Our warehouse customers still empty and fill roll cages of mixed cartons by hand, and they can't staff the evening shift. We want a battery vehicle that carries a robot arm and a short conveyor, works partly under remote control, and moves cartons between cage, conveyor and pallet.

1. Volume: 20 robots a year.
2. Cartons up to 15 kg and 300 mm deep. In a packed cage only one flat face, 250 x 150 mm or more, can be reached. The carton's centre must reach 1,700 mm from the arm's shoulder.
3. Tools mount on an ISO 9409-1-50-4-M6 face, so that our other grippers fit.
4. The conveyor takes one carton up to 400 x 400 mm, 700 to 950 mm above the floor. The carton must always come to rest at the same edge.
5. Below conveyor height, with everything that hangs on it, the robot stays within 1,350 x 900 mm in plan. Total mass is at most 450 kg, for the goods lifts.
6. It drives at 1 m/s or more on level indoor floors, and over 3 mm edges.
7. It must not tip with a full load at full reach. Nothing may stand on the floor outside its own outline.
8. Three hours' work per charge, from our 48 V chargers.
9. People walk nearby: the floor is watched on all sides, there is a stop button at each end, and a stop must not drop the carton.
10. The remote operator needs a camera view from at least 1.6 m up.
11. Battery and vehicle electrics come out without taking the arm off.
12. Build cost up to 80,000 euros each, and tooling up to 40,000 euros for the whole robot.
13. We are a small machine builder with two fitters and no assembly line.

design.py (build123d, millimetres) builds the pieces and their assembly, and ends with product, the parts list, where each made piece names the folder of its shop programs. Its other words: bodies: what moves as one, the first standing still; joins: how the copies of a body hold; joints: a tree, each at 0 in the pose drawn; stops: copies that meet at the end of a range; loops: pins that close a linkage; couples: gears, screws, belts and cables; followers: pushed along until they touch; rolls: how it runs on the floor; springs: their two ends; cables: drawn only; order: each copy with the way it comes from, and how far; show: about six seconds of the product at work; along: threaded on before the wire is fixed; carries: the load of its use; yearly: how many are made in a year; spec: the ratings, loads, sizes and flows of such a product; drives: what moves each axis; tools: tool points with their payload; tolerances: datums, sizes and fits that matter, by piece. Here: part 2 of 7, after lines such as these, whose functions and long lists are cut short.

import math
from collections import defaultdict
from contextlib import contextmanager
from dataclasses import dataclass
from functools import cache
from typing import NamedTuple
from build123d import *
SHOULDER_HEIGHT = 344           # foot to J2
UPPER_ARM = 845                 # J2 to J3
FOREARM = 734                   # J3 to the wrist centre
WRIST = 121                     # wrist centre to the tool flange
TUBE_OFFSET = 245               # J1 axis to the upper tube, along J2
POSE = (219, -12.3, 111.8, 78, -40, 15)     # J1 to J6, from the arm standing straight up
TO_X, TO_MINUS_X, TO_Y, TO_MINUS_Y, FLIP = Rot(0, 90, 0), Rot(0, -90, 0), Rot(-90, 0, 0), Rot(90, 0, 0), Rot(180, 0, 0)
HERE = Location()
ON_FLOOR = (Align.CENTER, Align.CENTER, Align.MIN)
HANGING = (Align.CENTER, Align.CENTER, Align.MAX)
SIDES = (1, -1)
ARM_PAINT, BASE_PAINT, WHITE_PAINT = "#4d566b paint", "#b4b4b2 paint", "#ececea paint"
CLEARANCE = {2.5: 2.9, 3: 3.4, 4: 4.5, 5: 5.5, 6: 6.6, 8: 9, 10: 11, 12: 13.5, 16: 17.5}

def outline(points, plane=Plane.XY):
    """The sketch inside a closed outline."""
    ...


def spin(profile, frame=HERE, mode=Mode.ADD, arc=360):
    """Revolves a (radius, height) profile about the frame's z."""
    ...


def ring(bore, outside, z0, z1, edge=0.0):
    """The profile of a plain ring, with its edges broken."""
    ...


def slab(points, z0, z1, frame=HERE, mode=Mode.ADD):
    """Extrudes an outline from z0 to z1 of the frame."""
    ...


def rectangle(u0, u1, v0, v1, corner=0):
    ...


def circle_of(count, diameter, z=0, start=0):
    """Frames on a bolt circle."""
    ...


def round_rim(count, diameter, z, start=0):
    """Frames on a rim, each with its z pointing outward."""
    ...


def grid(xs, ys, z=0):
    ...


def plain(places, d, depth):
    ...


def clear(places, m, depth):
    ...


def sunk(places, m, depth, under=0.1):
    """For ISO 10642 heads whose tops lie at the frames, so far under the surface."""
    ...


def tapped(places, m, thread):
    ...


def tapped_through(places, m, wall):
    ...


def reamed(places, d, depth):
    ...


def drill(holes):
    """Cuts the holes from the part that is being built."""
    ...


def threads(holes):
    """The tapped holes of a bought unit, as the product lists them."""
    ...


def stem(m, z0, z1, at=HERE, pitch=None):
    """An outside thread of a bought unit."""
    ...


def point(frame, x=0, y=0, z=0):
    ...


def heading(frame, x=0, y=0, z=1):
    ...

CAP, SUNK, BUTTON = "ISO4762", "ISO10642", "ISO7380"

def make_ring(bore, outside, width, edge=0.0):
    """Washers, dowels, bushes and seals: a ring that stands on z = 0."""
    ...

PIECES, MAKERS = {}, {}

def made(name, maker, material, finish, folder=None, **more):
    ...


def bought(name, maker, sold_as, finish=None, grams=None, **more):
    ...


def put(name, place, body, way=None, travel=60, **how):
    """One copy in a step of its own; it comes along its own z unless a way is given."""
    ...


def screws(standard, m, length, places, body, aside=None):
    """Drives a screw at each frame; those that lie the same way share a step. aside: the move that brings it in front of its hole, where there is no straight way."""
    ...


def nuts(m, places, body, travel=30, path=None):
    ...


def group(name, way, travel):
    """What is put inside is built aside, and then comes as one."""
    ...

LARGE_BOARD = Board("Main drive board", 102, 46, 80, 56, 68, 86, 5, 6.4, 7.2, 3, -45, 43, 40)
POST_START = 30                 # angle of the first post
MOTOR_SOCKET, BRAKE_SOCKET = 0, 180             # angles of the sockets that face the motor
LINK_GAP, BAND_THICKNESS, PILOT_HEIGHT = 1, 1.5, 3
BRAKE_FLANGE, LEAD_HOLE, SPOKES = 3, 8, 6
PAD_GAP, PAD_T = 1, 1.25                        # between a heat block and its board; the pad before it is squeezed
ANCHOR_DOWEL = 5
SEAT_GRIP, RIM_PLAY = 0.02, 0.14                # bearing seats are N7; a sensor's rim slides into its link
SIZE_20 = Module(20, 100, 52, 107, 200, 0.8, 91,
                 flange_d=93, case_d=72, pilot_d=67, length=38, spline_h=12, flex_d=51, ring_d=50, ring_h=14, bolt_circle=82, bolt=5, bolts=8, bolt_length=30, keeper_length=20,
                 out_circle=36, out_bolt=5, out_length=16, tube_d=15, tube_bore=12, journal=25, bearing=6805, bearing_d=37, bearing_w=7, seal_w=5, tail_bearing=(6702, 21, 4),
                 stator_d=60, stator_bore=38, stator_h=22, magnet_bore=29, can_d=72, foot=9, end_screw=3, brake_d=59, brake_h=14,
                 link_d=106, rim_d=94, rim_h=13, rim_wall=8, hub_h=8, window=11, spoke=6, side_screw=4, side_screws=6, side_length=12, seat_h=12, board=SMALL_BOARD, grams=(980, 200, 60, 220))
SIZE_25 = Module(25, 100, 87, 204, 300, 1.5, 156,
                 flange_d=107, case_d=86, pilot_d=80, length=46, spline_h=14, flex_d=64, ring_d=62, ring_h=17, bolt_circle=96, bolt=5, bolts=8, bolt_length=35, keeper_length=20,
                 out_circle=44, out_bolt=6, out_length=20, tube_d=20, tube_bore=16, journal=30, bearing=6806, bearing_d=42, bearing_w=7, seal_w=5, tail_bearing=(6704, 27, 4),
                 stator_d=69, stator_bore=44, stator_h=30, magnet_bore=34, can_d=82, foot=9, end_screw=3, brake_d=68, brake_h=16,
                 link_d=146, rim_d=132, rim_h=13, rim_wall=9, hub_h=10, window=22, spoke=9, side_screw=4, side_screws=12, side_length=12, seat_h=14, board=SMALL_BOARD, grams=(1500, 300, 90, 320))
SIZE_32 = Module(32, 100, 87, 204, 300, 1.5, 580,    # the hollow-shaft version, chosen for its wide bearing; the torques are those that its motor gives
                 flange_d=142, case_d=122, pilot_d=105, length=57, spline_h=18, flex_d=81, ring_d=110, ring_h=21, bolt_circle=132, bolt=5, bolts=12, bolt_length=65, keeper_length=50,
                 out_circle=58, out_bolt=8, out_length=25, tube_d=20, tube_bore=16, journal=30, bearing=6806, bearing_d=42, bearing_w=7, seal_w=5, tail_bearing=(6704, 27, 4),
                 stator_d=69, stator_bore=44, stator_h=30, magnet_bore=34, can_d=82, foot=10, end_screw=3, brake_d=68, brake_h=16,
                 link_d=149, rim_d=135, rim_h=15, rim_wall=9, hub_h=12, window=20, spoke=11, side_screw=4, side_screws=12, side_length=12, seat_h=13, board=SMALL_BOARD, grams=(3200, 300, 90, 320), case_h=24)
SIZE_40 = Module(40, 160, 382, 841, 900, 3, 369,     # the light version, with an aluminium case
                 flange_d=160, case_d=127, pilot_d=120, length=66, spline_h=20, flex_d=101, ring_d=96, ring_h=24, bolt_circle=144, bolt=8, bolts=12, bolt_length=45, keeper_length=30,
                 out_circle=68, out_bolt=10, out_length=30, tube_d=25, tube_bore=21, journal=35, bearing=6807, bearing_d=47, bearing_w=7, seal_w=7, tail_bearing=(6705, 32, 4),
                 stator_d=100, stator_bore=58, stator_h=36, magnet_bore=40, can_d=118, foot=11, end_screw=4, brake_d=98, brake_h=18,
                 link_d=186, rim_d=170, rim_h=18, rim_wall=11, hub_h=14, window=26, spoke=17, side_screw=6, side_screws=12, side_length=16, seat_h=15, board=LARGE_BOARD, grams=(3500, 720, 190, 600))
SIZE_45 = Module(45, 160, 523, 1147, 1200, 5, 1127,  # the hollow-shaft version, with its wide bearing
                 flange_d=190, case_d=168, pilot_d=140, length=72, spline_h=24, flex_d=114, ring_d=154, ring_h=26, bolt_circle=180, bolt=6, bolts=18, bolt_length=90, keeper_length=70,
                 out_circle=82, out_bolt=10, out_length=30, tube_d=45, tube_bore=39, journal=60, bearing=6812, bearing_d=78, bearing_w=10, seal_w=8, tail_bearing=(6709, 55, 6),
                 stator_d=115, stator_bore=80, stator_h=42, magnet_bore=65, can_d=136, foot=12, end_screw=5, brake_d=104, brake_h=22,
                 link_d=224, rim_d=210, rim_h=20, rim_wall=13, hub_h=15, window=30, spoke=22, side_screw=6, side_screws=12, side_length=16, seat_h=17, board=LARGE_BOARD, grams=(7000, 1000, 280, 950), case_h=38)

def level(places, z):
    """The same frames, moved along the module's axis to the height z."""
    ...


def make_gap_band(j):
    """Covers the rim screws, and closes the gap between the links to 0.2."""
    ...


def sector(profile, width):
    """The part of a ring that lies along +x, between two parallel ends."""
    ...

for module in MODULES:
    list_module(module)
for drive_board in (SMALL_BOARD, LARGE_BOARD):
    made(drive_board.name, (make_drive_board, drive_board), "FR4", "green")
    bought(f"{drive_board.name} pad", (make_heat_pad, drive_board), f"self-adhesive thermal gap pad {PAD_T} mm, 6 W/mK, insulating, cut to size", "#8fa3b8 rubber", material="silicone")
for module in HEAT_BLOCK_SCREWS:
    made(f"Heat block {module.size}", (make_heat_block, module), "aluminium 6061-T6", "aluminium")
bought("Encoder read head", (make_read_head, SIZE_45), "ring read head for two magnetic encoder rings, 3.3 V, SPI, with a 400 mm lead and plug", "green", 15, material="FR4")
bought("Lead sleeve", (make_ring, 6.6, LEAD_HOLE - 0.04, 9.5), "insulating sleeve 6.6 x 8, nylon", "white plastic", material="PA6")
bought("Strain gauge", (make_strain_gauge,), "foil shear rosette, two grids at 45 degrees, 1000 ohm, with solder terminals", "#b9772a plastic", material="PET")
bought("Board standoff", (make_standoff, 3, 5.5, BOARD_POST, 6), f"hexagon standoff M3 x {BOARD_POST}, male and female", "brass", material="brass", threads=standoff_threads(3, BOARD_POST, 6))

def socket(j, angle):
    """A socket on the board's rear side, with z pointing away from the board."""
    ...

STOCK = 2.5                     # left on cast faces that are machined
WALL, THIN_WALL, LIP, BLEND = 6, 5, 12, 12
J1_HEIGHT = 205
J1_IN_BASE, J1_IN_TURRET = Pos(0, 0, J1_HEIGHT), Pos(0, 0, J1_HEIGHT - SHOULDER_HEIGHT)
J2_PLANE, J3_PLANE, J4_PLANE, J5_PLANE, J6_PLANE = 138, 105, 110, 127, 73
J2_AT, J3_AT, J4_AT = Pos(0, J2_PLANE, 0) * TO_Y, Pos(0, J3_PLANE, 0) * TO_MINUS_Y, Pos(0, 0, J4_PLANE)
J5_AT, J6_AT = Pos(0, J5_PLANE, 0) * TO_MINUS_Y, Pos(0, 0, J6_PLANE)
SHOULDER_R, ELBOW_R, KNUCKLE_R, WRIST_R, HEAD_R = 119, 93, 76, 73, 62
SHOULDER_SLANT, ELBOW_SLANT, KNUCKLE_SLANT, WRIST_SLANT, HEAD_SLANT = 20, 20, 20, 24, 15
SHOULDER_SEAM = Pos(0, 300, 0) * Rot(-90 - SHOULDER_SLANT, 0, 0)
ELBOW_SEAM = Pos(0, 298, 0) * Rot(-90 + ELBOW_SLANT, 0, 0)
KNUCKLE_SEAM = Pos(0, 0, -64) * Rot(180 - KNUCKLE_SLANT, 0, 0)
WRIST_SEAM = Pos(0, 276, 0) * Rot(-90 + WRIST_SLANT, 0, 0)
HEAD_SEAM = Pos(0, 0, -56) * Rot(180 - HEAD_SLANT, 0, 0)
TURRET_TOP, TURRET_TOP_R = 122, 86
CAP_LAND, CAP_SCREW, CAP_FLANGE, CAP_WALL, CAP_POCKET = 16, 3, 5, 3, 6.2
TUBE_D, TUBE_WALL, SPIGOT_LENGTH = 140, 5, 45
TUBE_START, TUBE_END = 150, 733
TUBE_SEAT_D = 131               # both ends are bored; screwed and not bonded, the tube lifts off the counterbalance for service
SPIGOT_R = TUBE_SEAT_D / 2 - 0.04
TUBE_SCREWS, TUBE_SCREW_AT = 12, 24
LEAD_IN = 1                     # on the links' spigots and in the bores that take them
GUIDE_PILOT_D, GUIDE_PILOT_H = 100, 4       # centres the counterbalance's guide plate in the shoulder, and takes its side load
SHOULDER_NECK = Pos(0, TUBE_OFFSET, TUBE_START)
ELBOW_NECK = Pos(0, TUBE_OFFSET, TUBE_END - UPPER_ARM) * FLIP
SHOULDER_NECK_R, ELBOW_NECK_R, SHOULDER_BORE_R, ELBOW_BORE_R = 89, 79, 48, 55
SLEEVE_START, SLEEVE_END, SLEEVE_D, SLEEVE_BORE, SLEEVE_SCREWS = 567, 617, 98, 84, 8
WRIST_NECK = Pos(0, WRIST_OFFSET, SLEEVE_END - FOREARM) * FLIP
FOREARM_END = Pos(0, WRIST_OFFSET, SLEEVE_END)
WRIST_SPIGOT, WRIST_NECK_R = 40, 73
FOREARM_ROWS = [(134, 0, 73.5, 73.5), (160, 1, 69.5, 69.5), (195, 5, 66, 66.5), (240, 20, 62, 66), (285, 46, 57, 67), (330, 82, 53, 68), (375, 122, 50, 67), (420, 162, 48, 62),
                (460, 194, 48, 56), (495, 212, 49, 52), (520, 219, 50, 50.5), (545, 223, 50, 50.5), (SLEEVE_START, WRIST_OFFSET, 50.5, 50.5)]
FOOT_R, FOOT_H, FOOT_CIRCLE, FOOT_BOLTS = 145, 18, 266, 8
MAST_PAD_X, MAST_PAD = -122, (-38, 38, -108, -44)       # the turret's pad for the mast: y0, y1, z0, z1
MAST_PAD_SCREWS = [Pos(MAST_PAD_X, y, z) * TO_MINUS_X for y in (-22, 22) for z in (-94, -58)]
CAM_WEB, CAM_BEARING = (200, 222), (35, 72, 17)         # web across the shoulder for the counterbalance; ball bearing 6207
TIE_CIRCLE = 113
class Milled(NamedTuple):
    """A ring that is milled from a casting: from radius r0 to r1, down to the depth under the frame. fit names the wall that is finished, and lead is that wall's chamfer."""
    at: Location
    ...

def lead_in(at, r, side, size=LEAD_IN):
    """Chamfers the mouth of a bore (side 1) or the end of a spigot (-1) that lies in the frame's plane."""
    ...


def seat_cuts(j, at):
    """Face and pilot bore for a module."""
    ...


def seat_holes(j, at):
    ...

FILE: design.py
def seat_room(j, r, mouth=None):
    """The room round a module as cast, from its mouth to behind the seat; r is the barrel's inside."""
    pilot, top, under = j.can_d / 2 - STOCK, j.z_seat + STOCK, j.z_seat - j.seat_h
    start = [(0, 0), (mouth, 0), (mouth, -8), (r, -30)] if mouth else [(0, 0), (r, 0)]
    return [*start, (r, top + 0.6, 3), (pilot, top), (pilot, under), (r, under - 0.6, 4)]


def socket_cuts(j, at):
    """Bore for a torque sensor's rim, and the rebate for the band."""
    return [Milled(at * FLIP, 0, j.rim_d / 2, j.rim_h, "bore"), Milled(at * FLIP, j.link_d / 2 - BAND_THICKNESS, j.link_d / 2 + 14, j.rim_h, "boss")]


def socket_holes(j, at):
    return sunk([at * place for place in j.side_places], j.side_screw, (j.link_d - j.rim_d) / 2, 0.4)


def socket_room(j):
    return [(0, -1), (j.rim_d / 2 - 3.5, -1), (j.rim_d / 2 - 3.5, j.rim_h + 4)]


def open_outward(places, d):
    """Opens screw pockets to the outside, from the places upward, where the skin would run out to a feather edge beside them."""
    for at in places:
        slab(rectangle(0, d, -d / 2, d / 2), 0, 50, Plane(at.position, (at.position.X, at.position.Y, 0), (0, 0, 1)).location, Mode.SUBTRACT)


def cap_screws(r, slant):
    """On the seam, in the middle of the lip."""
    reach = (r - CAP_LAND / 2) / math.sqrt(2)
    return grid((reach, -reach), (reach / math.cos(math.radians(slant)), -reach / math.cos(math.radians(slant))))


def seam_holes(seam, r, slant):
    return tapped([seam * at for at in cap_screws(r, slant)], CAP_SCREW, 8)


def spigot(r, length):
    """The profile of a spigot as cast."""
    return [(0, -2), (r + STOCK, -2), (r + STOCK, length), (0, length)]


def spigot_screws(d, count, z):
    """The screws round a spigot: two opposite ones hold the collar's halves, the others the tube."""
    places = round_rim(count, d, z)
    return [at for k, at in enumerate(places) if k % (count // 2)], places[::count // 2]


def spigot_holes(neck, r, count, z, m, depth):
    for_tube, for_collar = spigot_screws(2 * r, count, z)
    return tapped([neck * at for at in for_tube], m, depth) + tapped([neck * at for at in for_collar], 4, depth)


def oval_loft(rows, mode=Mode.ADD):
    """A smooth body through level ellipses: z, middle in y, half width in x, half width in y."""
    ovals = [Wire([Edge.make_ellipse(a, b, Plane((0, y, z)), 90, 270), Edge.make_ellipse(a, b, Plane((0, y, z)), 270, 450)]) for z, y, a, b in rows]
    return loft([Face(oval) for oval in ovals], mode=mode)


def blend(builder, radius):
    """Rounds the crease that the last feature made with the barrel."""
    fillet(builder.edges(Select.NEW), radius)


def behind(seam, by=0):
    """Keeps what lies behind a cap's seam."""
    split(bisect_by=Plane(seam).offset(-by), keep=Keep.BOTTOM)


def finish_casting(skin, room, cuts, holes):
    """The steps that every link ends with, inside its builder."""
    add(skin)
    add(room, mode=Mode.SUBTRACT)
    for cut in cuts:
        spin(ring(2 * cut.r0, 2 * cut.r1, -cut.depth, cut.r0 and 50 or 0.5), cut.at, Mode.SUBTRACT)
        if cut.lead:
            lead_in(cut.at, *((cut.r1, 1) if cut.fit == "bore" else (cut.r0, -1)), cut.lead)
    drill(holes)


# ---- Base

@cache
def base_skin():
    r = SIZE_45.link_d / 2
    with BuildPart() as skin:
        spin([(0, 0), (FOOT_R, 0), (FOOT_R, FOOT_H, 3), (r + 3, FOOT_H + 4, 22), (r, J1_HEIGHT - LINK_GAP), (0, J1_HEIGHT - LINK_GAP)])
    return skin.part


@cache
def base_room():
    r = SIZE_45.link_d / 2 - WALL
    with BuildPart() as room:
        spin([*seat_room(SIZE_45, r), (r + 2, 30 - J1_HEIGHT), (r + 2, -J1_HEIGHT - 1), (0, -J1_HEIGHT - 1)], J1_IN_BASE)
    return room.part


FOOT_PLACES = circle_of(FOOT_BOLTS, FOOT_CIRCLE, start=22.5)
FOOT_DOWELS, FOOT_DOWEL_DEPTH = circle_of(2, FOOT_CIRCLE), 11
FOOT_SLOT_AT, FOOT_SLOT = FOOT_DOWELS[1] * FLIP, (10, 8.04)       # one dowel places the foot; the other only clocks it, in a radial slot
BASE_SOCKET = Rot(0, 0, -135) * Pos(SIZE_45.link_d / 2 + 2.5, 0, 72) * TO_X
BASE_CUTS = seat_cuts(SIZE_45, J1_IN_BASE)
BASE_SPOTS = [Milled(at * Pos(0, 0, 40), 0, 10, 40 - FOOT_H) for at in FOOT_PLACES]
BASE_HOLES = seat_holes(SIZE_45, J1_IN_BASE) + clear([at * FLIP for at in FOOT_PLACES], 10, FOOT_H) + reamed([FOOT_DOWELS[0] * FLIP], 8, FOOT_DOWEL_DEPTH) + tapped_through([BASE_SOCKET], 20, 9)


@cache
def make_base():
    with BuildPart() as base:
        finish_casting(base_skin(), base_room(), BASE_CUTS + BASE_SPOTS, BASE_HOLES)
        with BuildSketch(Plane(FOOT_SLOT_AT)):
            SlotOverall(*FOOT_SLOT)
        extrude(amount=-FOOT_DOWEL_DEPTH, mode=Mode.SUBTRACT)
    return base.part


# ---- Turret: turns on J1 and holds the J2 module

TURRET_R, TURRET_FOOT = 116, J1_HEIGHT - SHOULDER_HEIGHT
TURRET_SEAM = Pos(0, 0, TURRET_TOP)


@cache
def turret_skin():
    r = SIZE_45.link_d / 2
    with BuildPart() as skin:
        spin([(0, TURRET_FOOT), (r, TURRET_FOOT), (r, TURRET_FOOT + 22), (TURRET_R, -80, 200), (TURRET_R, 45, 220), (TURRET_TOP_R, TURRET_TOP), (0, TURRET_TOP)])
        spin([(0, -LINK_GAP), (r, -LINK_GAP), (r, 30 - J2_PLANE), (r - 20, 4 - J2_PLANE), (0, 4 - J2_PLANE)], J2_AT)
        blend(skin, BLEND)
        y0, y1, z0, z1 = MAST_PAD
        extrude(outline(rectangle(y0, y1, z0, z1, 10), Plane.YZ.offset(MAST_PAD_X)), 22, dir=(1, 0, 0), taper=-4)
    return skin.part


@cache
def turret_room():
    j, r = SIZE_45, SIZE_45.link_d / 2 - WALL
    under = j.z_seat - j.seat_h
    with BuildPart() as room:
        spin([*[(u, v + TURRET_FOOT) for u, v in socket_room(j)], (TURRET_R - WALL, -85), (TURRET_R - WALL, 44, 214), (TURRET_TOP_R - 2.5, TURRET_TOP - LIP), (TURRET_TOP_R - CAP_LAND, TURRET_TOP - LIP),
              (TURRET_TOP_R - CAP_LAND, TURRET_TOP + 1), (0, TURRET_TOP + 1)])
        spin(ring(0, j.link_d - 1, under, 0), J2_AT, Mode.SUBTRACT)
        spin([*seat_room(j, r)[:-2], (j.can_d / 2 - STOCK, under - 1), (0, under - 1)], J2_AT)
        y0, y1, z0, z1 = MAST_PAD
        extrude(outline(rectangle(y0, y1, z0, z1, 10), Plane.YZ.offset(MAST_PAD_X + 19)), 20, dir=(-1, 0, 0), mode=Mode.SUBTRACT)
    return room.part


TURRET_CUTS = socket_cuts(SIZE_45, J1_IN_TURRET) + seat_cuts(SIZE_45, J2_AT)
TURRET_LID_SCREWS = circle_of(4, 2 * TURRET_TOP_R - CAP_LAND, start=45)
TURRET_HOLES = socket_holes(SIZE_45, J1_IN_TURRET) + seat_holes(SIZE_45, J2_AT) + tapped([TURRET_SEAM * at for at in TURRET_LID_SCREWS], CAP_SCREW, 8) + tapped_through(MAST_PAD_SCREWS, 8, 19)


@cache
def make_turret():
    with BuildPart() as turret:
        finish_casting(turret_skin(), turret_room(), TURRET_CUTS, TURRET_HOLES)
    return turret.part


CROWN_H, CROWN_R, LID_R, CROWN_POCKET = 22, 76, 62, 6.4
# J2's drive board hangs under a plate that closes the turret's top and cools it. The crown's four screws free both, and the leads are long enough to lift the board out
CARRIER_T, CARRIER_GAP, CARRIER_BLOCK_R, CROWN_SEAT = 3, 6, 60, 9
ON_CARRIER = Pos(0, -12, 0) * Rot(0, 0, 90 - LARGE_BOARD.bridge)        # the board's middle; its bridge lies toward the shoulder
CARRIER_POSTS = [ON_CARRIER * at for at in circle_of(3, LARGE_BOARD.post_circle, start=POST_START)]
CARRIER_BLOCK_AT = ON_CARRIER * Rot(0, 0, LARGE_BOARD.bridge) * FLIP
CARRIER_BLOCK_SCREWS = [at * FLIP for at in grid([54], (-11, 11))]
CARRIER_BLOCK_HOLES = tapped_through(CARRIER_BLOCK_SCREWS, 3, CARRIER_GAP - PAD_GAP)
CARRIER_HOLES = tapped_through(level(CARRIER_POSTS, CARRIER_T), 3, CARRIER_T)


@cache
def make_board_carrier():
    """Its windows pass the motor's and the brake's leads."""
    plug = LARGE_BOARD.socket_circle / 2
    with BuildPart() as carrier:
        Cylinder(TURRET_TOP_R, CARRIER_T, align=ON_FLOOR)
        punch([ON_CARRIER], 32, CARRIER_T)
        for window in ((plug - 9, plug + 5, -11, 11), (-plug - 6, 7 - plug, -7, 7)):
            slab(rectangle(*window, 3), 0, CARRIER_T, ON_CARRIER, Mode.SUBTRACT)
        punch(TURRET_LID_SCREWS + [CARRIER_BLOCK_AT * at for at in CARRIER_BLOCK_SCREWS], CLEARANCE[3], CARRIER_T)
        drill(CARRIER_HOLES)
    return carrier.part


@cache
def make_carrier_block():
    """J2's heat block."""
    with BuildPart() as block:
        sector([corner[:2] for corner in ring(2 * LARGE_BOARD.sink_r, 2 * CARRIER_BLOCK_R, 0, CARRIER_GAP - PAD_GAP)], LARGE_BOARD.sink_w)
        drill(CARRIER_BLOCK_HOLES)
    return block.part


@cache
def make_turret_crown():
    """The pale ring on top of the turret."""
    with BuildPart() as crown:
        spin([(TURRET_TOP_R - CAP_LAND, CARRIER_T), (TURRET_TOP_R, CARRIER_T), (CROWN_R, CROWN_H, 8), (LID_R + 0.3, CROWN_H), (LID_R + 0.3, CROWN_H - 3), (LID_R - 6, CROWN_H - 3), (LID_R - 6, CROWN_H - 6), (TURRET_TOP_R - CAP_LAND, CROWN_SEAT + 2)])
        with Locations(level(TURRET_LID_SCREWS, CROWN_H)):
            CounterBoreHole(CLEARANCE[CAP_SCREW] / 2, CROWN_POCKET / 2, CROWN_H - CROWN_SEAT)
        open_outward(level(TURRET_LID_SCREWS, CROWN_SEAT), CROWN_POCKET)
    return crown.part


@cache
def make_turret_lid():
    with BuildPart() as lid:
        Cylinder(LID_R, 3, align=ON_FLOOR)
    return lid.part


# ---- Shoulder: lower end of the upper arm, round the counterbalance cam

@cache
def shoulder_skin():
    with BuildPart() as skin:
        spin(ring(0, 2 * SHOULDER_R, 0, 230), J2_AT)
        oval_loft([(10, TUBE_OFFSET, 114, 72), (80, TUBE_OFFSET, 105, 80), (TUBE_START + STOCK, TUBE_OFFSET, SHOULDER_NECK_R - 0.6, SHOULDER_NECK_R - 3)])
        blend(skin, 10)
        behind(SHOULDER_SEAM)
        spin(spigot(SPIGOT_R, SPIGOT_LENGTH), SHOULDER_NECK)
    return skin.part


@cache
def shoulder_room():
    r = SHOULDER_R - WALL
    with BuildPart() as room:
        spin([*socket_room(SIZE_45), (r, 58), (r, 230), (0, 230)], J2_AT)
        oval_loft([(10, TUBE_OFFSET, 108, 66), (80, TUBE_OFFSET, 99, 74), (TUBE_START - 12, TUBE_OFFSET, 85, 78.5)])
        behind(SHOULDER_SEAM, LIP)
        spin(ring(0, 2 * (SHOULDER_R - CAP_LAND), 100, 230), J2_AT)
        spin(ring(0, 2 * SHOULDER_BORE_R, -20, SPIGOT_LENGTH + 1), SHOULDER_NECK)
        near, far = (y - J2_PLANE for y in CAM_WEB)
        hub = CAM_BEARING[1] / 2 + 9
        spin([(CAM_BEARING[1] / 2 - 4, near - STOCK), (hub, near - STOCK), (hub + 10, near + 7, 6), (r + 3, near + 7), (r + 3, near + 15), (hub + 6, near + 15, 6), (hub, far), (CAM_BEARING[1] / 2 - 4, far)], J2_AT, Mode.SUBTRACT)
    return room.part


TIE_PLACES = circle_of(3, TIE_CIRCLE, SPIGOT_LENGTH, 15)
TIE_HOLES = tapped([SHOULDER_NECK * at for at in TIE_PLACES], 8, 20)
CAM_BEARING_DEPTH = CAM_WEB[0] + CAM_BEARING[2] - J2_PLANE
WEB_PASS = J2_AT * Pos(88, 0, CAM_WEB[1] - J2_PLANE)       # for the torque sensor's lead
SHOULDER_TOP = SHOULDER_NECK * Pos(0, 0, SPIGOT_LENGTH)
SHOULDER_CUTS = socket_cuts(SIZE_45, J2_AT) + [Milled(J2_AT * FLIP, 0, (CAM_BEARING[1] - SEAT_GRIP) / 2, CAM_BEARING_DEPTH, "bore"), Milled(SHOULDER_TOP, SPIGOT_R, SHOULDER_NECK_R + 3, SPIGOT_LENGTH, "boss", LEAD_IN),
                                              Milled(SHOULDER_TOP, 0, GUIDE_PILOT_D / 2, GUIDE_PILOT_H + 1, "bore", LEAD_IN / 2)]
SHOULDER_HOLES = (socket_holes(SIZE_45, J2_AT) + seam_holes(SHOULDER_SEAM, SHOULDER_R, SHOULDER_SLANT) + spigot_holes(SHOULDER_NECK, SPIGOT_R, TUBE_SCREWS, TUBE_SCREW_AT, 6, 20)
                  + TIE_HOLES + plain([WEB_PASS], 12, CAM_WEB[1] - CAM_WEB[0]))


@cache
def make_shoulder():
    with BuildPart() as shoulder:
        finish_casting(shoulder_skin(), shoulder_room(), SHOULDER_CUTS, SHOULDER_HOLES)
    return shoulder.part


# ---- Upper tube

def sleeve_holes(neck, d, wall, count, z, m):
    for_tube, for_collar = spigot_screws(d - 0.8, count, z)
    return sunk([neck * at for at in for_tube], m, wall, 0.4) + clear([neck * at * Pos(0, 0, 0.4) for at in for_collar], 4, wall + 1)


TUBE_LENGTH = TUBE_END - TUBE_START
TUBE_ENDS = (HERE, Pos(0, 0, TUBE_LENGTH) * FLIP)
HALVES, CORNER_ANGLE, CORNER_Z, CORNER_GRIP = (HERE, Rot(0, 0, 180)), 83, 7, 4


def collar_corners(length):
    """Under the heads of the two screws, of that length, at the corners of a collar's half."""
    return [Rot(0, 0, side * CORNER_ANGLE) * Pos(TUBE_D / 2 - CORNER_GRIP + length, 0, CORNER_Z) * TO_X for side in SIDES]


TUBE_HOLES = ([hole for end in TUBE_ENDS for hole in sleeve_holes(end, TUBE_D, TUBE_WALL, TUBE_SCREWS, TUBE_SCREW_AT, 6)]
              + tapped_through([end * half * at for end in TUBE_ENDS for half in HALVES for at in collar_corners(CORNER_GRIP)], 3, TUBE_WALL))


@cache
def make_upper_tube():
    with BuildPart() as tube:
        spin(ring(TUBE_D - 2 * TUBE_WALL, TUBE_D, 0, TUBE_LENGTH))
        for end in TUBE_ENDS:
            spin(ring(0, TUBE_SEAT_D, 0, SPIGOT_LENGTH + 1), end, Mode.SUBTRACT)
            lead_in(end * FLIP, TUBE_SEAT_D / 2, 1)
        drill(TUBE_HOLES)
    return tube.part


# ---- Elbow: upper end of the upper arm, holds the J3 module

@cache
def elbow_skin():
    with BuildPart() as skin:
        spin([(0, -LINK_GAP), (ELBOW_R, -LINK_GAP), (ELBOW_R, -240), (0, -240)], J3_AT)
        oval_loft([(TUBE_END - UPPER_ARM - STOCK, TUBE_OFFSET, ELBOW_NECK_R - 0.4, ELBOW_NECK_R - 0.5), (-65, TUBE_OFFSET, 85.5, 74), (-8, TUBE_OFFSET, 90, 64)])
        blend(skin, BLEND)
        behind(ELBOW_SEAM)
        spin(spigot(SPIGOT_R, SPIGOT_LENGTH), ELBOW_NECK)
    return skin.part


@cache
def elbow_room():
    j, r = SIZE_40, ELBOW_R - THIN_WALL
    with BuildPart() as room:
        oval_loft([(TUBE_END - UPPER_ARM + 10, TUBE_OFFSET + 6, 72, 64), (-65, TUBE_OFFSET + 7, 79, 59), (-8, TUBE_OFFSET + 7, 83, 50)])
        spin(ring(0, 2 * r + 2, j.z_seat - j.seat_h - 2, 0), J3_AT, Mode.SUBTRACT)
        spin([*seat_room(j, r), (r, -240), (0, -240)], J3_AT)
        behind(ELBOW_SEAM, LIP)
        spin(ring(0, 2 * (ELBOW_R - CAP_LAND), -240, -130), J3_AT)
        spin(ring(0, 2 * ELBOW_BORE_R, -30, SPIGOT_LENGTH + 1), ELBOW_NECK)
    return room.part


ELBOW_BOTTOM = ELBOW_NECK * Pos(0, 0, SPIGOT_LENGTH)
ELBOW_CUTS = seat_cuts(SIZE_40, J3_AT) + [Milled(ELBOW_BOTTOM, SPIGOT_R, ELBOW_NECK_R + 3, SPIGOT_LENGTH, "boss", LEAD_IN)]
ELBOW_HOLES = seat_holes(SIZE_40, J3_AT) + seam_holes(ELBOW_SEAM, ELBOW_R, ELBOW_SLANT) + spigot_holes(ELBOW_NECK, SPIGOT_R, TUBE_SCREWS, TUBE_SCREW_AT, 6, 13)


@cache
def make_elbow():
    with BuildPart() as elbow:
        finish_casting(elbow_skin(), elbow_room(), ELBOW_CUTS, ELBOW_HOLES)
    return elbow.part


# ---- Knuckle: turns on J3 and holds the J4 module

@cache
def knuckle_skin():
    with BuildPart() as skin:
        spin([(0, -LINK_GAP), (KNUCKLE_R, -LINK_GAP), (KNUCKLE_R, -220), (0, -220)], J4_AT)
        spin([(0, 0), (ELBOW_R, 0), (ELBOW_R, 32, 60), (64, J3_PLANE - 5), (0, J3_PLANE - 5)], J3_AT)
        blend(skin, BLEND)
        behind(KNUCKLE_SEAM)
    return skin.part


KNUCKLE_MOUTH = SIZE_32.flange_d / 2 + 1 - STOCK        # as cast


@cache
def knuckle_room():
    j, r = SIZE_32, KNUCKLE_R - THIN_WALL
    with BuildPart() as room:
        spin([*socket_room(SIZE_40), (ELBOW_R - THIN_WALL - 1.5, 34, 8), (59, J3_PLANE - 6), (0, J3_PLANE - 6)], J3_AT)
        spin(ring(0, 2 * KNUCKLE_R - 2, j.z_seat - j.seat_h - 7, 0), J4_AT, Mode.SUBTRACT)
        spin([*seat_room(j, KNUCKLE_MOUTH)[:-1], (r, j.z_seat - j.seat_h - 0.6, 4), (r, -220), (0, -220)], J4_AT)
        behind(KNUCKLE_SEAM, LIP)
        spin(ring(0, 2 * (KNUCKLE_R - CAP_LAND), -220, -120), J4_AT)
    return room.part


KNUCKLE_CUTS = socket_cuts(SIZE_40, J3_AT) + seat_cuts(SIZE_32, J4_AT)
KNUCKLE_HOLES = socket_holes(SIZE_40, J3_AT) + seat_holes(SIZE_32, J4_AT) + seam_holes(KNUCKLE_SEAM, KNUCKLE_R, KNUCKLE_SLANT)


@cache
def make_knuckle():
    with BuildPart() as knuckle:
        finish_casting(knuckle_skin(), knuckle_room(), KNUCKLE_CUTS, KNUCKLE_HOLES)
    return knuckle.part


# ---- Forearm: rolls on J4; its curve sets J5 aside, so that the wrist axes meet

@cache
def forearm_skin():
    r = SIZE_32.link_d / 2
    with BuildPart() as skin:
        oval_loft(FOREARM_ROWS)
        spin([(0, 0), (r, 0), (r, 18), (FOREARM_ROWS[0][2], FOREARM_ROWS[0][0] - J4_PLANE), (0, FOREARM_ROWS[0][0] - J4_PLANE)], J4_AT)
        spin(ring(0, 2 * FOREARM_ROWS[-1][2], SLEEVE_START - SLEEVE_END, 0), FOREARM_END)
    return skin.part


@cache
def forearm_room():
    rows = [(z, y, a - THIN_WALL, b - THIN_WALL * b / a) for z, y, a, b in FOREARM_ROWS]
    bore = SLEEVE_BORE / 2 - STOCK
    with BuildPart() as room:
        oval_loft(rows)
        spin([*socket_room(SIZE_32), (rows[0][2], rows[0][0] - J4_PLANE), (0, rows[0][0] - J4_PLANE)], J4_AT)
        spin([(0, SLEEVE_START - SLEEVE_END), (rows[-1][2], SLEEVE_START - SLEEVE_END), (bore, SLEEVE_START - SLEEVE_END + 7), (bore, 1), (0, 1)], FOREARM_END)
    return room.part


SLEEVE_SCREW_AT = 18
FOREARM_CUTS = socket_cuts(SIZE_32, J4_AT) + [Milled(FOREARM_END, 0, SLEEVE_BORE / 2, WRIST_SPIGOT + 1, "bore", LEAD_IN), Milled(FOREARM_END, SLEEVE_D / 2, SLEEVE_D / 2 + 6, SLEEVE_END - SLEEVE_START, "boss")]
FOREARM_HOLES = socket_holes(SIZE_32, J4_AT) + sleeve_holes(FOREARM_END * FLIP, SLEEVE_D, (SLEEVE_D - SLEEVE_BORE) / 2, SLEEVE_SCREWS, SLEEVE_SCREW_AT, 5)


@cache
def make_forearm():
    with BuildPart() as forearm:
        finish_casting(forearm_skin(), forearm_room(), FOREARM_CUTS, FOREARM_HOLES)
    return forearm.part


# ---- Wrist: on the forearm's end, holds the J5 module

WRIST_SPIGOT_R = SLEEVE_BORE / 2 - 0.06
WRIST_CREASE = 3                # the line where the neck meets the barrel, here the least fillet of a casting


@cache
def wrist_skin():
    reach = FOREARM - SLEEVE_END
    with BuildPart() as skin:
        spin([(0, -LINK_GAP), (WRIST_R, -LINK_GAP), (WRIST_R, -200), (0, -200)], J5_AT)
        spin([(0, STOCK), (WRIST_NECK_R - 0.5, STOCK), (78, -30, 100), (68, 25 - reach, 100), (60, 2 - reach), (0, 2 - reach)], WRIST_NECK)
        blend(skin, WRIST_CREASE)
        behind(WRIST_SEAM)
        spin(spigot(WRIST_SPIGOT_R, WRIST_SPIGOT), WRIST_NECK)
    return skin.part


@cache
def wrist_room():
    j, r, reach = SIZE_25, WRIST_R - THIN_WALL, FOREARM - SLEEVE_END
    with BuildPart() as room:
        spin([(0, -8), (WRIST_NECK_R - THIN_WALL + 1, -8.6, 4), (73, -30, 60), (63, 25 - reach, 100), (55, 4 - reach), (0, 4 - reach)], WRIST_NECK)
        spin(ring(0, 2 * WRIST_R - 1, j.z_seat - j.seat_h - 7, 0), J5_AT, Mode.SUBTRACT)
        spin([*seat_room(j, r), (r, -200), (0, -200)], J5_AT)
        behind(WRIST_SEAM, LIP)
        spin(ring(0, 2 * (WRIST_R - CAP_LAND), -200, -100), J5_AT)
        spin(ring(0, 2 * (WRIST_SPIGOT_R - 9), -20, WRIST_SPIGOT + 1), WRIST_NECK)
    return room.part


WRIST_END = WRIST_NECK * Pos(0, 0, WRIST_SPIGOT)
WRIST_CUTS = seat_cuts(SIZE_25, J5_AT) + [Milled(WRIST_END, WRIST_SPIGOT_R, WRIST_NECK_R + 3, WRIST_SPIGOT, "boss", LEAD_IN)]
WRIST_HOLES = seat_holes(SIZE_25, J5_AT) + seam_holes(WRIST_SEAM, WRIST_R, WRIST_SLANT) + spigot_holes(WRIST_NECK, WRIST_SPIGOT_R, SLEEVE_SCREWS, SLEEVE_SCREW_AT, 5, 11)


@cache
def make_wrist():
    with BuildPart() as wrist:
        finish_casting(wrist_skin(), wrist_room(), WRIST_CUTS, WRIST_HOLES)
    return wrist.part


# ---- Head: bends on J5 and holds the J6 module

@cache
def head_skin():
    r = SIZE_20.link_d / 2
    with BuildPart() as skin:
        spin([(0, -LINK_GAP), (r, -LINK_GAP), (HEAD_R, -38, 120), (HEAD_R, -160), (0, -160)], J6_AT)
        spin([(0, 0), (WRIST_R, 0), (WRIST_R, 18), (69, 66, 300), (57, J5_PLANE - 2), (0, J5_PLANE - 2)], J5_AT)
        blend(skin, BLEND)
        behind(HEAD_SEAM)
    return skin.part


@cache
def head_room():
    j, r = SIZE_20, HEAD_R - THIN_WALL
    with BuildPart() as room:
        spin([*socket_room(SIZE_25), (67, 26), (64, 66, 300), (52, J5_PLANE - 3), (0, J5_PLANE - 3)], J5_AT)
        spin([(0, 0), (j.link_d / 2 - 1, 0), (HEAD_R - 1, -38), (HEAD_R - 1, j.z_seat - j.seat_h - 7), (0, j.z_seat - j.seat_h - 7)], J6_AT, Mode.SUBTRACT)
        spin([*seat_room(j, r - 2, j.flange_d / 2 + 1.8)[:-1], (r, j.z_seat - j.seat_h - 0.6, 4), (r, -160), (0, -160)], J6_AT)
        behind(HEAD_SEAM, LIP)
        spin(ring(0, 2 * (HEAD_R - CAP_LAND), -160, -90), J6_AT)
    return room.part


HEAD_CUTS = socket_cuts(SIZE_25, J5_AT) + seat_cuts(SIZE_20, J6_AT)
HEAD_HOLES = socket_holes(SIZE_25, J5_AT) + seat_holes(SIZE_20, J6_AT) + seam_holes(HEAD_SEAM, HEAD_R, HEAD_SLANT)


@cache
def make_head():
    with BuildPart() as head:
        finish_casting(head_skin(), head_room(), HEAD_CUTS, HEAD_HOLES)
    return head.part


# ---- Tool flange: ISO 9409-1-50-4-M6

FLANGE_H = WRIST - J6_PLANE
FLANGE_CIRCLE, FLANGE_SPIGOT, FLANGE_RECESS, FLANGE_STEP = 50, 63, 31.5, 6.5
FLANGE_BORE, FLANGE_CAP_H = 20, 4       # a cap closes the bore once the tool sockets are wired, and keeps dust out of the hollow shaft
FLANGE_SCREWS, FLANGE_DOWEL = circle_of(4, FLANGE_CIRCLE, start=45), Pos(0, FLANGE_CIRCLE / 2, 0)
TOOL_SOCKETS = [Rot(0, 0, angle) * Pos(SIZE_20.link_d / 2, 0, 25) * TO_X for angle in (70, 110)]


def tool_flange_profile():
    j, r = SIZE_20, SIZE_20.link_d / 2
    return [(j.rim_d / 2, 0, -0.5), (r - BAND_THICKNESS, 0, -0.3), (r - BAND_THICKNESS, j.rim_h), (r, j.rim_h), (r, FLANGE_H - FLANGE_STEP, -6), (FLANGE_SPIGOT / 2 - 0.015, FLANGE_H - FLANGE_STEP),
            (FLANGE_SPIGOT / 2 - 0.015, FLANGE_H, -1), (FLANGE_RECESS / 2, FLANGE_H, -1), (FLANGE_RECESS / 2, FLANGE_H - 6.2), (FLANGE_BORE / 2, FLANGE_H - 6.2), (FLANGE_BORE / 2, FLANGE_H - 15), (j.rim_d / 2 - 3, FLANGE_H - 15, 2),
            (j.rim_d / 2 - 3, j.rim_h), (j.rim_d / 2, j.rim_h)]


TOOL_FLANGE_HOLES = (socket_holes(SIZE_20, HERE) + tapped(level(FLANGE_SCREWS, FLANGE_H), 6, 10) + reamed(level([FLANGE_DOWEL], FLANGE_H), 6, 6.5) + tapped_through(TOOL_SOCKETS, 10, 9.5))


@cache
def make_tool_flange():
    with BuildPart() as flange:
        spin(tool_flange_profile())
        drill(TOOL_FLANGE_HOLES)
    return flange.part

@cache
def make_panel_socket(m, body_d, length, thread=8):
    with BuildPart() as plug:
        spin([(0, -thread), (m / 2, -thread), (m / 2, 0), (body_d / 2, 0), (body_d / 2, 3), (body_d / 2 - 2, 3), (body_d / 2 - 2, length, -0.5), (0, length)])
    return plug.part


# ---- Caps and collars; each cap lies on a bead of liquid gasket

def full_oval(a, b, fullness, plane):
    """An outline between an ellipse (2) and a rounded square (4)."""
    turns = [math.radians(15 * k) for k in range(24)]
    reach = [(abs(math.cos(t)) ** fullness + abs(math.sin(t)) ** fullness) ** (-1 / fullness) for t in turns]
    return Face(Wire([Edge.make_spline([plane.from_local_coords((a * r * math.cos(t), b * r * math.sin(t))) for t, r in zip(turns, reach)], periodic=True, parameters=list(range(25)))]))


# Sections of a cap from its seam to its flat: share of the height, share of the taper, fullness
CAP_ROWS = [(0, 0, 2), (0.3, 0.16, 2.05), (0.6, 0.39, 2.2), (0.82, 0.61, 2.45), (0.95, 0.81, 2.65), (1, 1, 2.7)]


def cap_body(r, slant, height, flat, lean, inset=0):
    """A cap's skin, or with inset its room; lean is how far the flat turns back toward the barrel's axis, which also makes it round."""
    faces = []
    for rise, taper, fullness in CAP_ROWS:
        half = r + (flat - r) * taper - inset * (1.1 - 0.7 * rise)
        plane = Plane(Rot(lean * rise, 0, 0) * Pos(0, 0, rise * (height - inset)))
        faces.append(full_oval(half, half / math.cos(math.radians(slant * (1 - rise))), 2 if lean else fullness, plane))
    return Solid.make_loft([face.outer_wire() for face in faces])


KEYPAD_D, KEYPAD_H = 40, 4


@cache
def make_cap(r, slant, height, flat, lean=0, rebate=0, sill=0):
    """rebate: the shadow line round the shoulder cap's seam. sill: the height from which the screws' pockets are open in the head's steep cap."""
    skin = cap_body(r, slant, height, flat, lean)
    with BuildPart() as room:
        add(cap_body(r, slant, height, flat, lean, CAP_WALL))
        split(bisect_by=Plane.XY.offset(CAP_FLANGE))
        with BuildSketch(Plane.XY.offset(-1)):
            Ellipse(r - CAP_LAND + 2, (r - CAP_LAND + 2) / math.cos(math.radians(slant)))
        extrude(amount=CAP_FLANGE + 2)
        with Locations(cap_screws(r, slant)):
            Cylinder(5.2, height, align=ON_FLOOR, mode=Mode.SUBTRACT)
    with BuildPart() as cap:
        add(skin)
        add(room.part, mode=Mode.SUBTRACT)
        with Locations(level(cap_screws(r, slant), height)):
            CounterBoreHole(CLEARANCE[CAP_SCREW] / 2, CAP_POCKET / 2, height - CAP_FLANGE, height + 1)
        if sill:
            open_outward(level(cap_screws(r, slant), sill), CAP_POCKET)
        if rebate:
            with BuildSketch():
                for radius, mode in ((r + 5, Mode.ADD), (r - rebate, Mode.SUBTRACT)):
                    Ellipse(radius, radius / math.cos(math.radians(slant)), mode=mode)
            extrude(amount=CAP_FLANGE - 1, mode=Mode.SUBTRACT)
        if lean:
            spin(ring(0, 12, -8, 2), Rot(lean, 0, 0) * Pos(0, 0, height), Mode.SUBTRACT)
    return cap.part


SHOULDER_CAP = (SHOULDER_R, SHOULDER_SLANT, 70, 66, 0, 3)
ELBOW_CAP = (ELBOW_R, ELBOW_SLANT, 62, 44)
KNUCKLE_CAP = (KNUCKLE_R, KNUCKLE_SLANT, 36, 44)
WRIST_CAP = (WRIST_R, WRIST_SLANT, 64, 38)
HEAD_CAP = (HEAD_R, HEAD_SLANT, 70, 27, HEAD_SLANT, 0, 10)


@cache
def make_keypad():
    """Six teaching buttons round a middle one."""
    with BuildPart() as pad:
        spin([(0, 0), (KEYPAD_D / 2, 0), (KEYPAD_D / 2, KEYPAD_H - 2, -0.8), (0, KEYPAD_H - 2)])
        with BuildSketch(Plane.XY.offset(KEYPAD_H - 2)):
            Circle(KEYPAD_D / 2 - 3)
            Circle(8.5, mode=Mode.SUBTRACT)
            for angle in (0, 60, 120):
                Rectangle(KEYPAD_D, 1.5, rotation=angle, mode=Mode.SUBTRACT)
            Circle(6.5)
        extrude(amount=1.2)
    return pad.part


@cache
def make_collar(bore, base_r, waist_r, tip_r, length, screw_z, screw_r, corner_length=0):
    """Half of a cone that hides the screws at a tube's end; on the upper tube a small screw holds each corner."""
    with BuildPart() as collar:
        with BuildSketch(Plane.XZ):
            with BuildLine():
                ThreePointArc((base_r, 0.2), (waist_r, length / 2), (tip_r, length - 0.2))
                Polyline((tip_r, length - 0.2), (bore / 2, length - 0.2), (bore / 2, 0.2), (base_r, 0.2))
            make_face()
        revolve(axis=Axis.Z)
        split(bisect_by=Plane.YZ.offset(0.25))
        with Locations(Pos(screw_r, 0, screw_z) * TO_X):
            CounterSinkHole(CLEARANCE[4] / 2, 4.5, 30, 90)
            Cylinder(4.5, 12, align=ON_FLOOR, mode=Mode.SUBTRACT)
        if corner_length:
            with Locations(collar_corners(corner_length)):
                Cylinder(CLEARANCE[3] / 2, corner_length, align=HANGING, mode=Mode.SUBTRACT)
                Cylinder(3.2, 12, align=ON_FLOOR, mode=Mode.SUBTRACT)
    return collar.part


SHOULDER_COLLAR = (TUBE_D, SHOULDER_NECK_R, 81.5, 71.5, SPIGOT_LENGTH, TUBE_SCREW_AT, 77, 20)
ELBOW_COLLAR = (TUBE_D, ELBOW_NECK_R, 75.5, 71.5, SPIGOT_LENGTH, TUBE_SCREW_AT, 73.5, 10)
WRIST_COLLAR = (SLEEVE_D, WRIST_NECK_R, 59, 50.8, SLEEVE_END - SLEEVE_START, SLEEVE_SCREW_AT, 58.5)

# ---- Straps for the conduit

STRAP_WIDTH, STRAP_WALL, STRAP_GAP, STRAP_EAR, CONDUIT_D = 14, 7, 2, 8, 28


def strap_eye(bore):
    return bore / 2 + STRAP_WALL + CONDUIT_D / 2 + 3


def strap_screws(bore):
    return [Pos(-STRAP_GAP / 2 - STRAP_EAR, side * (bore / 2 + STRAP_WALL + 3), 0) * TO_MINUS_X for side in SIDES]


def strap_nuts(bore):
    return [at * Pos(0, 0, -2 * STRAP_EAR - STRAP_GAP) * FLIP for at in strap_screws(bore)]


@cache
def make_strap(bore, eye):
    """Half of a clamp; the half with the conduit's eye takes the nuts."""
    with BuildPart() as strap:
        with BuildSketch():
            Circle(bore / 2 + STRAP_WALL)
            RectangleRounded(STRAP_GAP + 2 * STRAP_EAR, bore + 2 * STRAP_WALL + 17, 2)
            if eye:
                with Locations((strap_eye(bore), 0)):
                    Circle(CONDUIT_D / 2 + 7)
                    Circle(CONDUIT_D / 2 + 2, mode=Mode.SUBTRACT)
            Circle(bore / 2, mode=Mode.SUBTRACT)
        extrude(amount=STRAP_WIDTH / 2, both=True)
        split(bisect_by=Plane.YZ.offset(STRAP_GAP / 2 if eye else -STRAP_GAP / 2), keep=Keep.TOP if eye else Keep.BOTTOM)
        drill(clear(strap_screws(bore), 4, 2 * STRAP_EAR + STRAP_GAP))
        with Locations(strap_nuts(bore) if eye else strap_screws(bore)):
            Cylinder(4.8, 40, align=ON_FLOOR, mode=Mode.SUBTRACT)
    return strap.part


HOSE_CLIP_EYE, HOSE_CLIP_SCREWS, CLIP_HALF, CLIP_SLIT = Pos(0, 0, 24), grid((-25, 25), [0], 6), 8, 2
LOOP_D = 14                     # the air hose and the ejectors' lead together


def pinch_screw(bore):
    return HOSE_CLIP_EYE * Pos(CLIP_HALF, 0, bore / 2 + 11) * TO_X


@cache
def make_hose_clip(bore):
    """A slit ring on a foot: the screw across the slit draws it tight."""
    with BuildPart() as clip:
        slab(rectangle(-32, 32, -CLIP_HALF, CLIP_HALF, 3), 0, 6)
        spin(ring(0, bore + 10, -CLIP_HALF, CLIP_HALF), HOSE_CLIP_EYE * TO_Y)
        Box(2 * CLIP_HALF, 2 * CLIP_HALF, pinch_screw(bore).position.Z + 6, align=ON_FLOOR)
        punch([HOSE_CLIP_EYE * TO_Y], bore, CLIP_HALF)
        slab(rectangle(-CLIP_SLIT / 2, CLIP_SLIT / 2, -CLIP_HALF, CLIP_HALF), 0, bore + 20, HOSE_CLIP_EYE, Mode.SUBTRACT)
        punch([pinch_screw(bore)], CLEARANCE[4], 2 * CLIP_HALF)
        punch(HOSE_CLIP_SCREWS, CLEARANCE[3], 6)
    return clip.part


HOSE_CLIPS = {"Hose clip": CONDUIT_D, "Loop clip": LOOP_D}


def fit_hose_clip(name, frame, length, body):
    pinch = frame * pinch_screw(HOSE_CLIPS[name])
    with group(f"{body} clip", heading(frame), 10):
        put(name, frame, body)
        screws(CAP, 4, 20, [pinch], body)
        nuts(4, [pinch * Pos(0, 0, -2 * CLIP_HALF) * FLIP], body, 10)
    screws(CAP, 3, length, [frame * at for at in HOSE_CLIP_SCREWS], body)


FOREARM_STRAP_D = 100.4
LOWER_STRAP = Pos(0, TUBE_OFFSET, 218) * Rot(0, 0, 196)
UPPER_STRAP = Pos(0, TUBE_OFFSET, 637) * Rot(0, 0, 220)
FOREARM_STRAP = Pos(0, 218, 516) * Rot(-12, 0, 0) * Rot(0, 0, 215)

for name, maker, finish in (("Base", make_base, BASE_PAINT), ("Turret", make_turret, ARM_PAINT), ("Shoulder", make_shoulder, ARM_PAINT), ("Elbow", make_elbow, ARM_PAINT),
                            ("Knuckle", make_knuckle, ARM_PAINT), ("Forearm", make_forearm, ARM_PAINT), ("Wrist", make_wrist, ARM_PAINT), ("Head", make_head, ARM_PAINT)):
    made(name, (maker,), "aluminium A356", finish)
PIECES["Shoulder"]["threads"] = threads(TIE_HOLES)
for name, sizes in (("Shoulder cap", SHOULDER_CAP), ("Elbow cap", ELBOW_CAP), ("Knuckle cap", KNUCKLE_CAP), ("Wrist cap", WRIST_CAP), ("Head cap", HEAD_CAP)):
    made(name, (make_cap, *sizes), "PA12", ARM_PAINT)
for name, sizes in (("Shoulder collar", SHOULDER_COLLAR), ("Elbow collar", ELBOW_COLLAR), ("Wrist collar", WRIST_COLLAR)):
    made(name, (make_collar, *sizes), "PA12", ARM_PAINT)
for name, bore in (("Tube", TUBE_D), ("Forearm", FOREARM_STRAP_D)):
    made(f"{name} strap", (make_strap, bore, False), "PA12", "black plastic")
    made(f"{name} strap eye", (make_strap, bore, True), "PA12", "black plastic")
for name, bore in HOSE_CLIPS.items():
    made(name, (make_hose_clip, bore), "PA12", "black plastic")
made("Turret crown", (make_turret_crown,), "PA12", "#d9dadc paint")
made("Board carrier", (make_board_carrier,), "aluminium 6061-T6", "aluminium")
made("Carrier block", (make_carrier_block,), "aluminium 6061-T6", "aluminium")
bought("Board spacer", (make_ring, 3.2, 6, CARRIER_GAP), f"round spacer 3.2 x 6 x {CARRIER_GAP}", "brass", material="brass")
made("Turret lid", (make_turret_lid,), "ABS", "#4d566b plastic")
made("Upper tube", (make_upper_tube,), "aluminium 6061-T6", "#d2d2cc paint")
made("Tool flange", (make_tool_flange,), "aluminium 6061-T6", "aluminium")
made("Gap band 45", (make_gap_band, SIZE_45), "silicone", "#c4c5c8 rubber")
made("Gap band 40", (make_gap_band, SIZE_40), "silicone", "#4d566b rubber")
made("Gap band 32", (make_gap_band, SIZE_32), "silicone", "#4d566b rubber")
made("Light gap band 25", (make_gap_band, SIZE_25), "silicone", "#d6d6d4 rubber", "gap_band_25")
made("Gap band 20", (make_gap_band, SIZE_20), "silicone", "white rubber")
bought("Teaching keypad", (make_keypad,), "self-adhesive membrane keypad, 7 keys, 40 mm", "#566078 plastic", 12)
bought("Flange cap", (make_ring, 0, FLANGE_BORE + 0.15, FLANGE_CAP_H, 0.4), f"sealing end cap {FLANGE_BORE} x {FLANGE_CAP_H}, NBR on steel", "black rubber", material="rubber NBR")
bought("Tool socket", (make_panel_socket, 10, 13, 11), "M8 panel socket, 8 poles, 24 V 3 A, with M10 thread", "nickel", 9, threads=[stem(10, 0, -8)])
bought("Base socket", (make_panel_socket, 20, 32, 26), "keyed hybrid socket with plug, two 48 V 60 A contacts for 6 mm2 and data, with M20 x 1.5 thread", "nickel", 110, threads=[stem(20, 0, -8)])


# ================================================================ Counterbalance of J2
# A tube holds an eccentric cam still in the turret's frame. As the arm leans, the cam pushes a roller and rod up against a spring in the upper tube.

ANCHOR_FLANGE, ANCHOR_D, ANCHOR_WALL, ANCHOR_FLOOR = 4, 116, 3.5, 10
ANCHOR_FRONT = SIZE_45.z_plate - BRAKE_FLANGE
ANCHOR_REAR = SIZE_45.z_board - 14 - ANCHOR_FLOOR
REACTION_D, REACTION_BORE, REACTION_FLANGE, REACTION_FLANGE_H = 37, 22, 64, 6
REACTION_SCREWS = [at * FLIP for at in circle_of(6, 51, start=30)]
REACTION_DOWELS = [at * FLIP for at in circle_of(3, 51)]
CAM_R, CAM_THROW, CAM_WIDTH, CAM_HUB = 52, 25, 20, 50
SUPPORT_WASHER = (CAM_BEARING[0], 45, 2.5)      # DIN 988: one on each side gives the bearing's inner ring its abutment
CAM_START = CAM_BEARING_DEPTH + SUPPORT_WASHER[2]
CAM_FACE = TUBE_OFFSET - J2_PLANE - CAM_WIDTH / 2
REACTION_STEP = CAM_BEARING_DEPTH - CAM_BEARING[2] - SUPPORT_WASHER[2]
HEX_FLATS, HEX_PLAY, HEX_START, HEX_END = 31, 0.04, CAM_START - 0.5, CAM_FACE + CAM_WIDTH - 4       # the cam sits on a hexagon: 66 MPa at its greatest torque, 270 N m
ROLLER_D, ROLLER_WIDTH, ROLLER_TREAD, ROLLER_PIN = 42, 19, 18, 15       # NUTR1542: its width over the side washers, and its outer ring's
LEAN = math.radians(POSE[1])
ROLLER_HEIGHT = round(math.sqrt((CAM_R + ROLLER_D / 2) ** 2 - (CAM_THROW * math.sin(LEAN)) ** 2) - CAM_THROW * math.cos(LEAN), 2)
ROD_D, CLEVIS_D, CLEVIS_TOP, CLEVIS_FOOT = 30, 44, 36, -13
# Two bushes 114 apart take the cam's 3.4 kN of side load: 5.7 kN and 6 MPa on the lower one
GUIDE_Z, GUIDE_H, GUIDE_NOSE, GUIDE_NECK, BUSH_D, BUSH_H = TUBE_START + SPIGOT_LENGTH, 12, 62, 70, 34, 30
SEAT_Z, SEAT_H, PLATE_D = GUIDE_Z + GUIDE_H + GUIDE_NECK + 5, 12, TUBE_D - 2 * TUBE_WALL - 3       # the plates pass the tube's raw bore with 1.5 a side
BALANCE_WIRE, BALANCE_D, BALANCE_FITTED, BALANCE_FREE, BALANCE_COILS = 14, 80, 290, 365, 14       # 97 N/mm: 230 N m with the arm level
TOP_Z, TOP_H = SEAT_Z + SEAT_H + BALANCE_FITTED, 12
TIE_LENGTH = TOP_Z + TOP_H + 11 - (GUIDE_Z - 18) + BALANCE_FREE - BALANCE_FITTED        # the nuts draw the slack spring down, and let it up again for service
COLLAR_Z = SEAT_Z - ROLLER_HEIGHT               # the rod's shoulder under the spring seat
# The seat slips on by hand, and the spring holds it on the rod's shoulder; a set screw on a flat only clocks it
ROD_SPIGOT_D, ROD_SPIGOT, ROD_FLAT, ROD_FLAT_LENGTH, SEAT_BOSS, SEAT_SCREW = 20, 27, 8.5, 14, 16, (6, 16)
STEADY_AT, STEADY_D, STEADY_LENGTH = Rot(0, 0, 195) * Pos(32, 0, 0), 8, 140     # a pin in the seat keeps the roller square to the cam
# The cables pass the spring in a fixed tube, which is cranked outward above the guide plate. The finished lead is drawn through it, cap to cap: its XT60 plug is 17 across corners, and the bushes leave 19
DUCT_D, DUCT_WALL, DUCT_BEND, DUCT_CRANK, DUCT_LOW, DUCT_HIGH, DUCT_ANGLE = 22, 1, 66, 15, 35.5, 52.5, 75
DUCT_START, DUCT_KNEE, DUCT_END, DUCT_NOTCH = GUIDE_Z - 24, GUIDE_Z + GUIDE_H + 9, TOP_Z + TOP_H + 30, DUCT_D + 1
DUCT_FOOT, DUCT_HEAD = (Rot(0, 0, DUCT_ANGLE) * Pos(r, 0, 0) for r in (DUCT_LOW, DUCT_HIGH))
LOCK_NUT = (30, 45, 7)                          # KM6


def anchor_profile():
    r = ANCHOR_D / 2
    return [(SIZE_45.can_d / 2 - 0.25, ANCHOR_FRONT, -0.5), (r - ANCHOR_WALL, ANCHOR_FRONT, -0.5), (r - ANCHOR_WALL, ANCHOR_REAR + ANCHOR_FLOOR, 1), (REACTION_D / 2 + 0.02, ANCHOR_REAR + ANCHOR_FLOOR, -0.5),
            (REACTION_D / 2 + 0.02, ANCHOR_REAR, -0.8), (r, ANCHOR_REAR, -2), (r, ANCHOR_FRONT - ANCHOR_FLANGE), (SIZE_45.can_d / 2 - 0.25, ANCHOR_FRONT - ANCHOR_FLANGE, -0.5)]


# The dowels share the cam's torque: their holes are reamed through tube, cup, end plate and housing, screwed together dry, and the four then stay a set. The brake's flange stands clear of them
ANCHOR_STACK = [["Motor housing 45", "End plate 45"], ["End plate 45", "Anchor cup"], ["Anchor cup", "Motor housing 45"], ["Anchor cup", "Reaction tube"]]
ANCHOR_PASSES = level([socket(SIZE_45, angle) for angle in (MOTOR_SOCKET, BRAKE_SOCKET)], ANCHOR_REAR)      # for the motor's lead, and the brake's and the read head's, with their plugs
ANCHOR_HOLES = (clear(level(SIZE_45.end_places, ANCHOR_FRONT - ANCHOR_FLANGE), SIZE_45.end_screw, ANCHOR_FLANGE) + tapped_through(level(REACTION_SCREWS, ANCHOR_REAR), 6, ANCHOR_FLOOR)
                + plain(ANCHOR_PASSES, 19, ANCHOR_FLOOR)
                + reamed([at * FLIP for at in level(SIZE_45.dowel_places, ANCHOR_FRONT)], ANCHOR_DOWEL, ANCHOR_FLANGE + 1) + reamed(level(REACTION_DOWELS, ANCHOR_REAR), 6, ANCHOR_FLOOR + 1))


@cache
def make_anchor_cup():
    with BuildPart() as cup:
        spin(anchor_profile())
        drill(ANCHOR_HOLES)
    return cup.part


REACTION_END = CAM_FACE + CAM_WIDTH + LOCK_NUT[2] + 3


def reaction_tube_profile():
    rear, end, seat = ANCHOR_REAR - REACTION_FLANGE_H, REACTION_END, CAM_BEARING[0] / 2 - 0.005
    return [(REACTION_BORE / 2, end, -1), (REACTION_BORE / 2, rear, -1), (REACTION_FLANGE / 2, rear, -0.5), (REACTION_FLANGE / 2, ANCHOR_REAR, -0.5), (REACTION_D / 2, ANCHOR_REAR),
            (REACTION_D / 2, REACTION_STEP), (seat, REACTION_STEP), (seat, HEX_END, -1), (LOCK_NUT[0] / 2, HEX_END), (LOCK_NUT[0] / 2, end, -1)]


REACTION_HOLES = (clear(level(REACTION_SCREWS, ANCHOR_REAR - REACTION_FLANGE_H), 6, REACTION_FLANGE_H)
                  + reamed(level(REACTION_DOWELS, ANCHOR_REAR - REACTION_FLANGE_H), 6, REACTION_FLANGE_H + 1))


def hexagon(flats):
    return [tuple(point(at)[:2]) for at in circle_of(6, flats / math.cos(math.radians(30)))]


@cache
def make_reaction_tube():
    with BuildPart() as tube:
        spin(reaction_tube_profile())
        with BuildSketch(Plane.XY.offset(HEX_START)):
            Circle(REACTION_D)
            RegularPolygon(HEX_FLATS / 2, 6, major_radius=False, mode=Mode.SUBTRACT)
        extrude(amount=HEX_END - HEX_START, mode=Mode.SUBTRACT)
        drill(REACTION_HOLES)
    return tube.part


@cache
def make_balance_cam():
    with BuildPart() as cam:
        with Locations((0, CAM_THROW, CAM_FACE)):
            Cylinder(CAM_R, CAM_WIDTH, align=ON_FLOOR)
        spin(ring(0, CAM_HUB, CAM_START, CAM_FACE))
        slab(hexagon(HEX_FLATS + HEX_PLAY), CAM_START, CAM_FACE + CAM_WIDTH, mode=Mode.SUBTRACT)
    return cam.part


@cache
def make_lock_nut():
    bore, outside, height = LOCK_NUT
    with BuildPart() as nut:
        spin([(bore / 2, 0), (outside / 2 - 4, 0), (outside / 2, 2), (outside / 2, height, -0.5), (bore / 2, height)])
        with PolarLocations(outside / 2, 4):
            Box(4, 5, height, align=ON_FLOOR, mode=Mode.SUBTRACT)
    return nut.part


def push_rod_profile():
    top, spigot_r = COLLAR_Z + ROD_SPIGOT, ROD_SPIGOT_D / 2 - 0.025
    return [(0, CLEVIS_FOOT), (CLEVIS_D / 2, CLEVIS_FOOT, -1), (CLEVIS_D / 2, CLEVIS_TOP, -4), (ROD_D / 2 - 0.025, CLEVIS_TOP, 2), (ROD_D / 2 - 0.025, COLLAR_Z), (spigot_r, COLLAR_Z), (spigot_r, top, -1), (0, top)]


CLEVIS_SLOT, CLEVIS_SLOT_TOP = ROLLER_WIDTH + 0.1, ROLLER_D / 2 + 2     # the cheeks hold the roller's side washers
PUSH_ROD_HOLES = reamed([Pos(0, CLEVIS_D / 2, 0) * TO_Y], ROLLER_PIN, CLEVIS_D + 1)
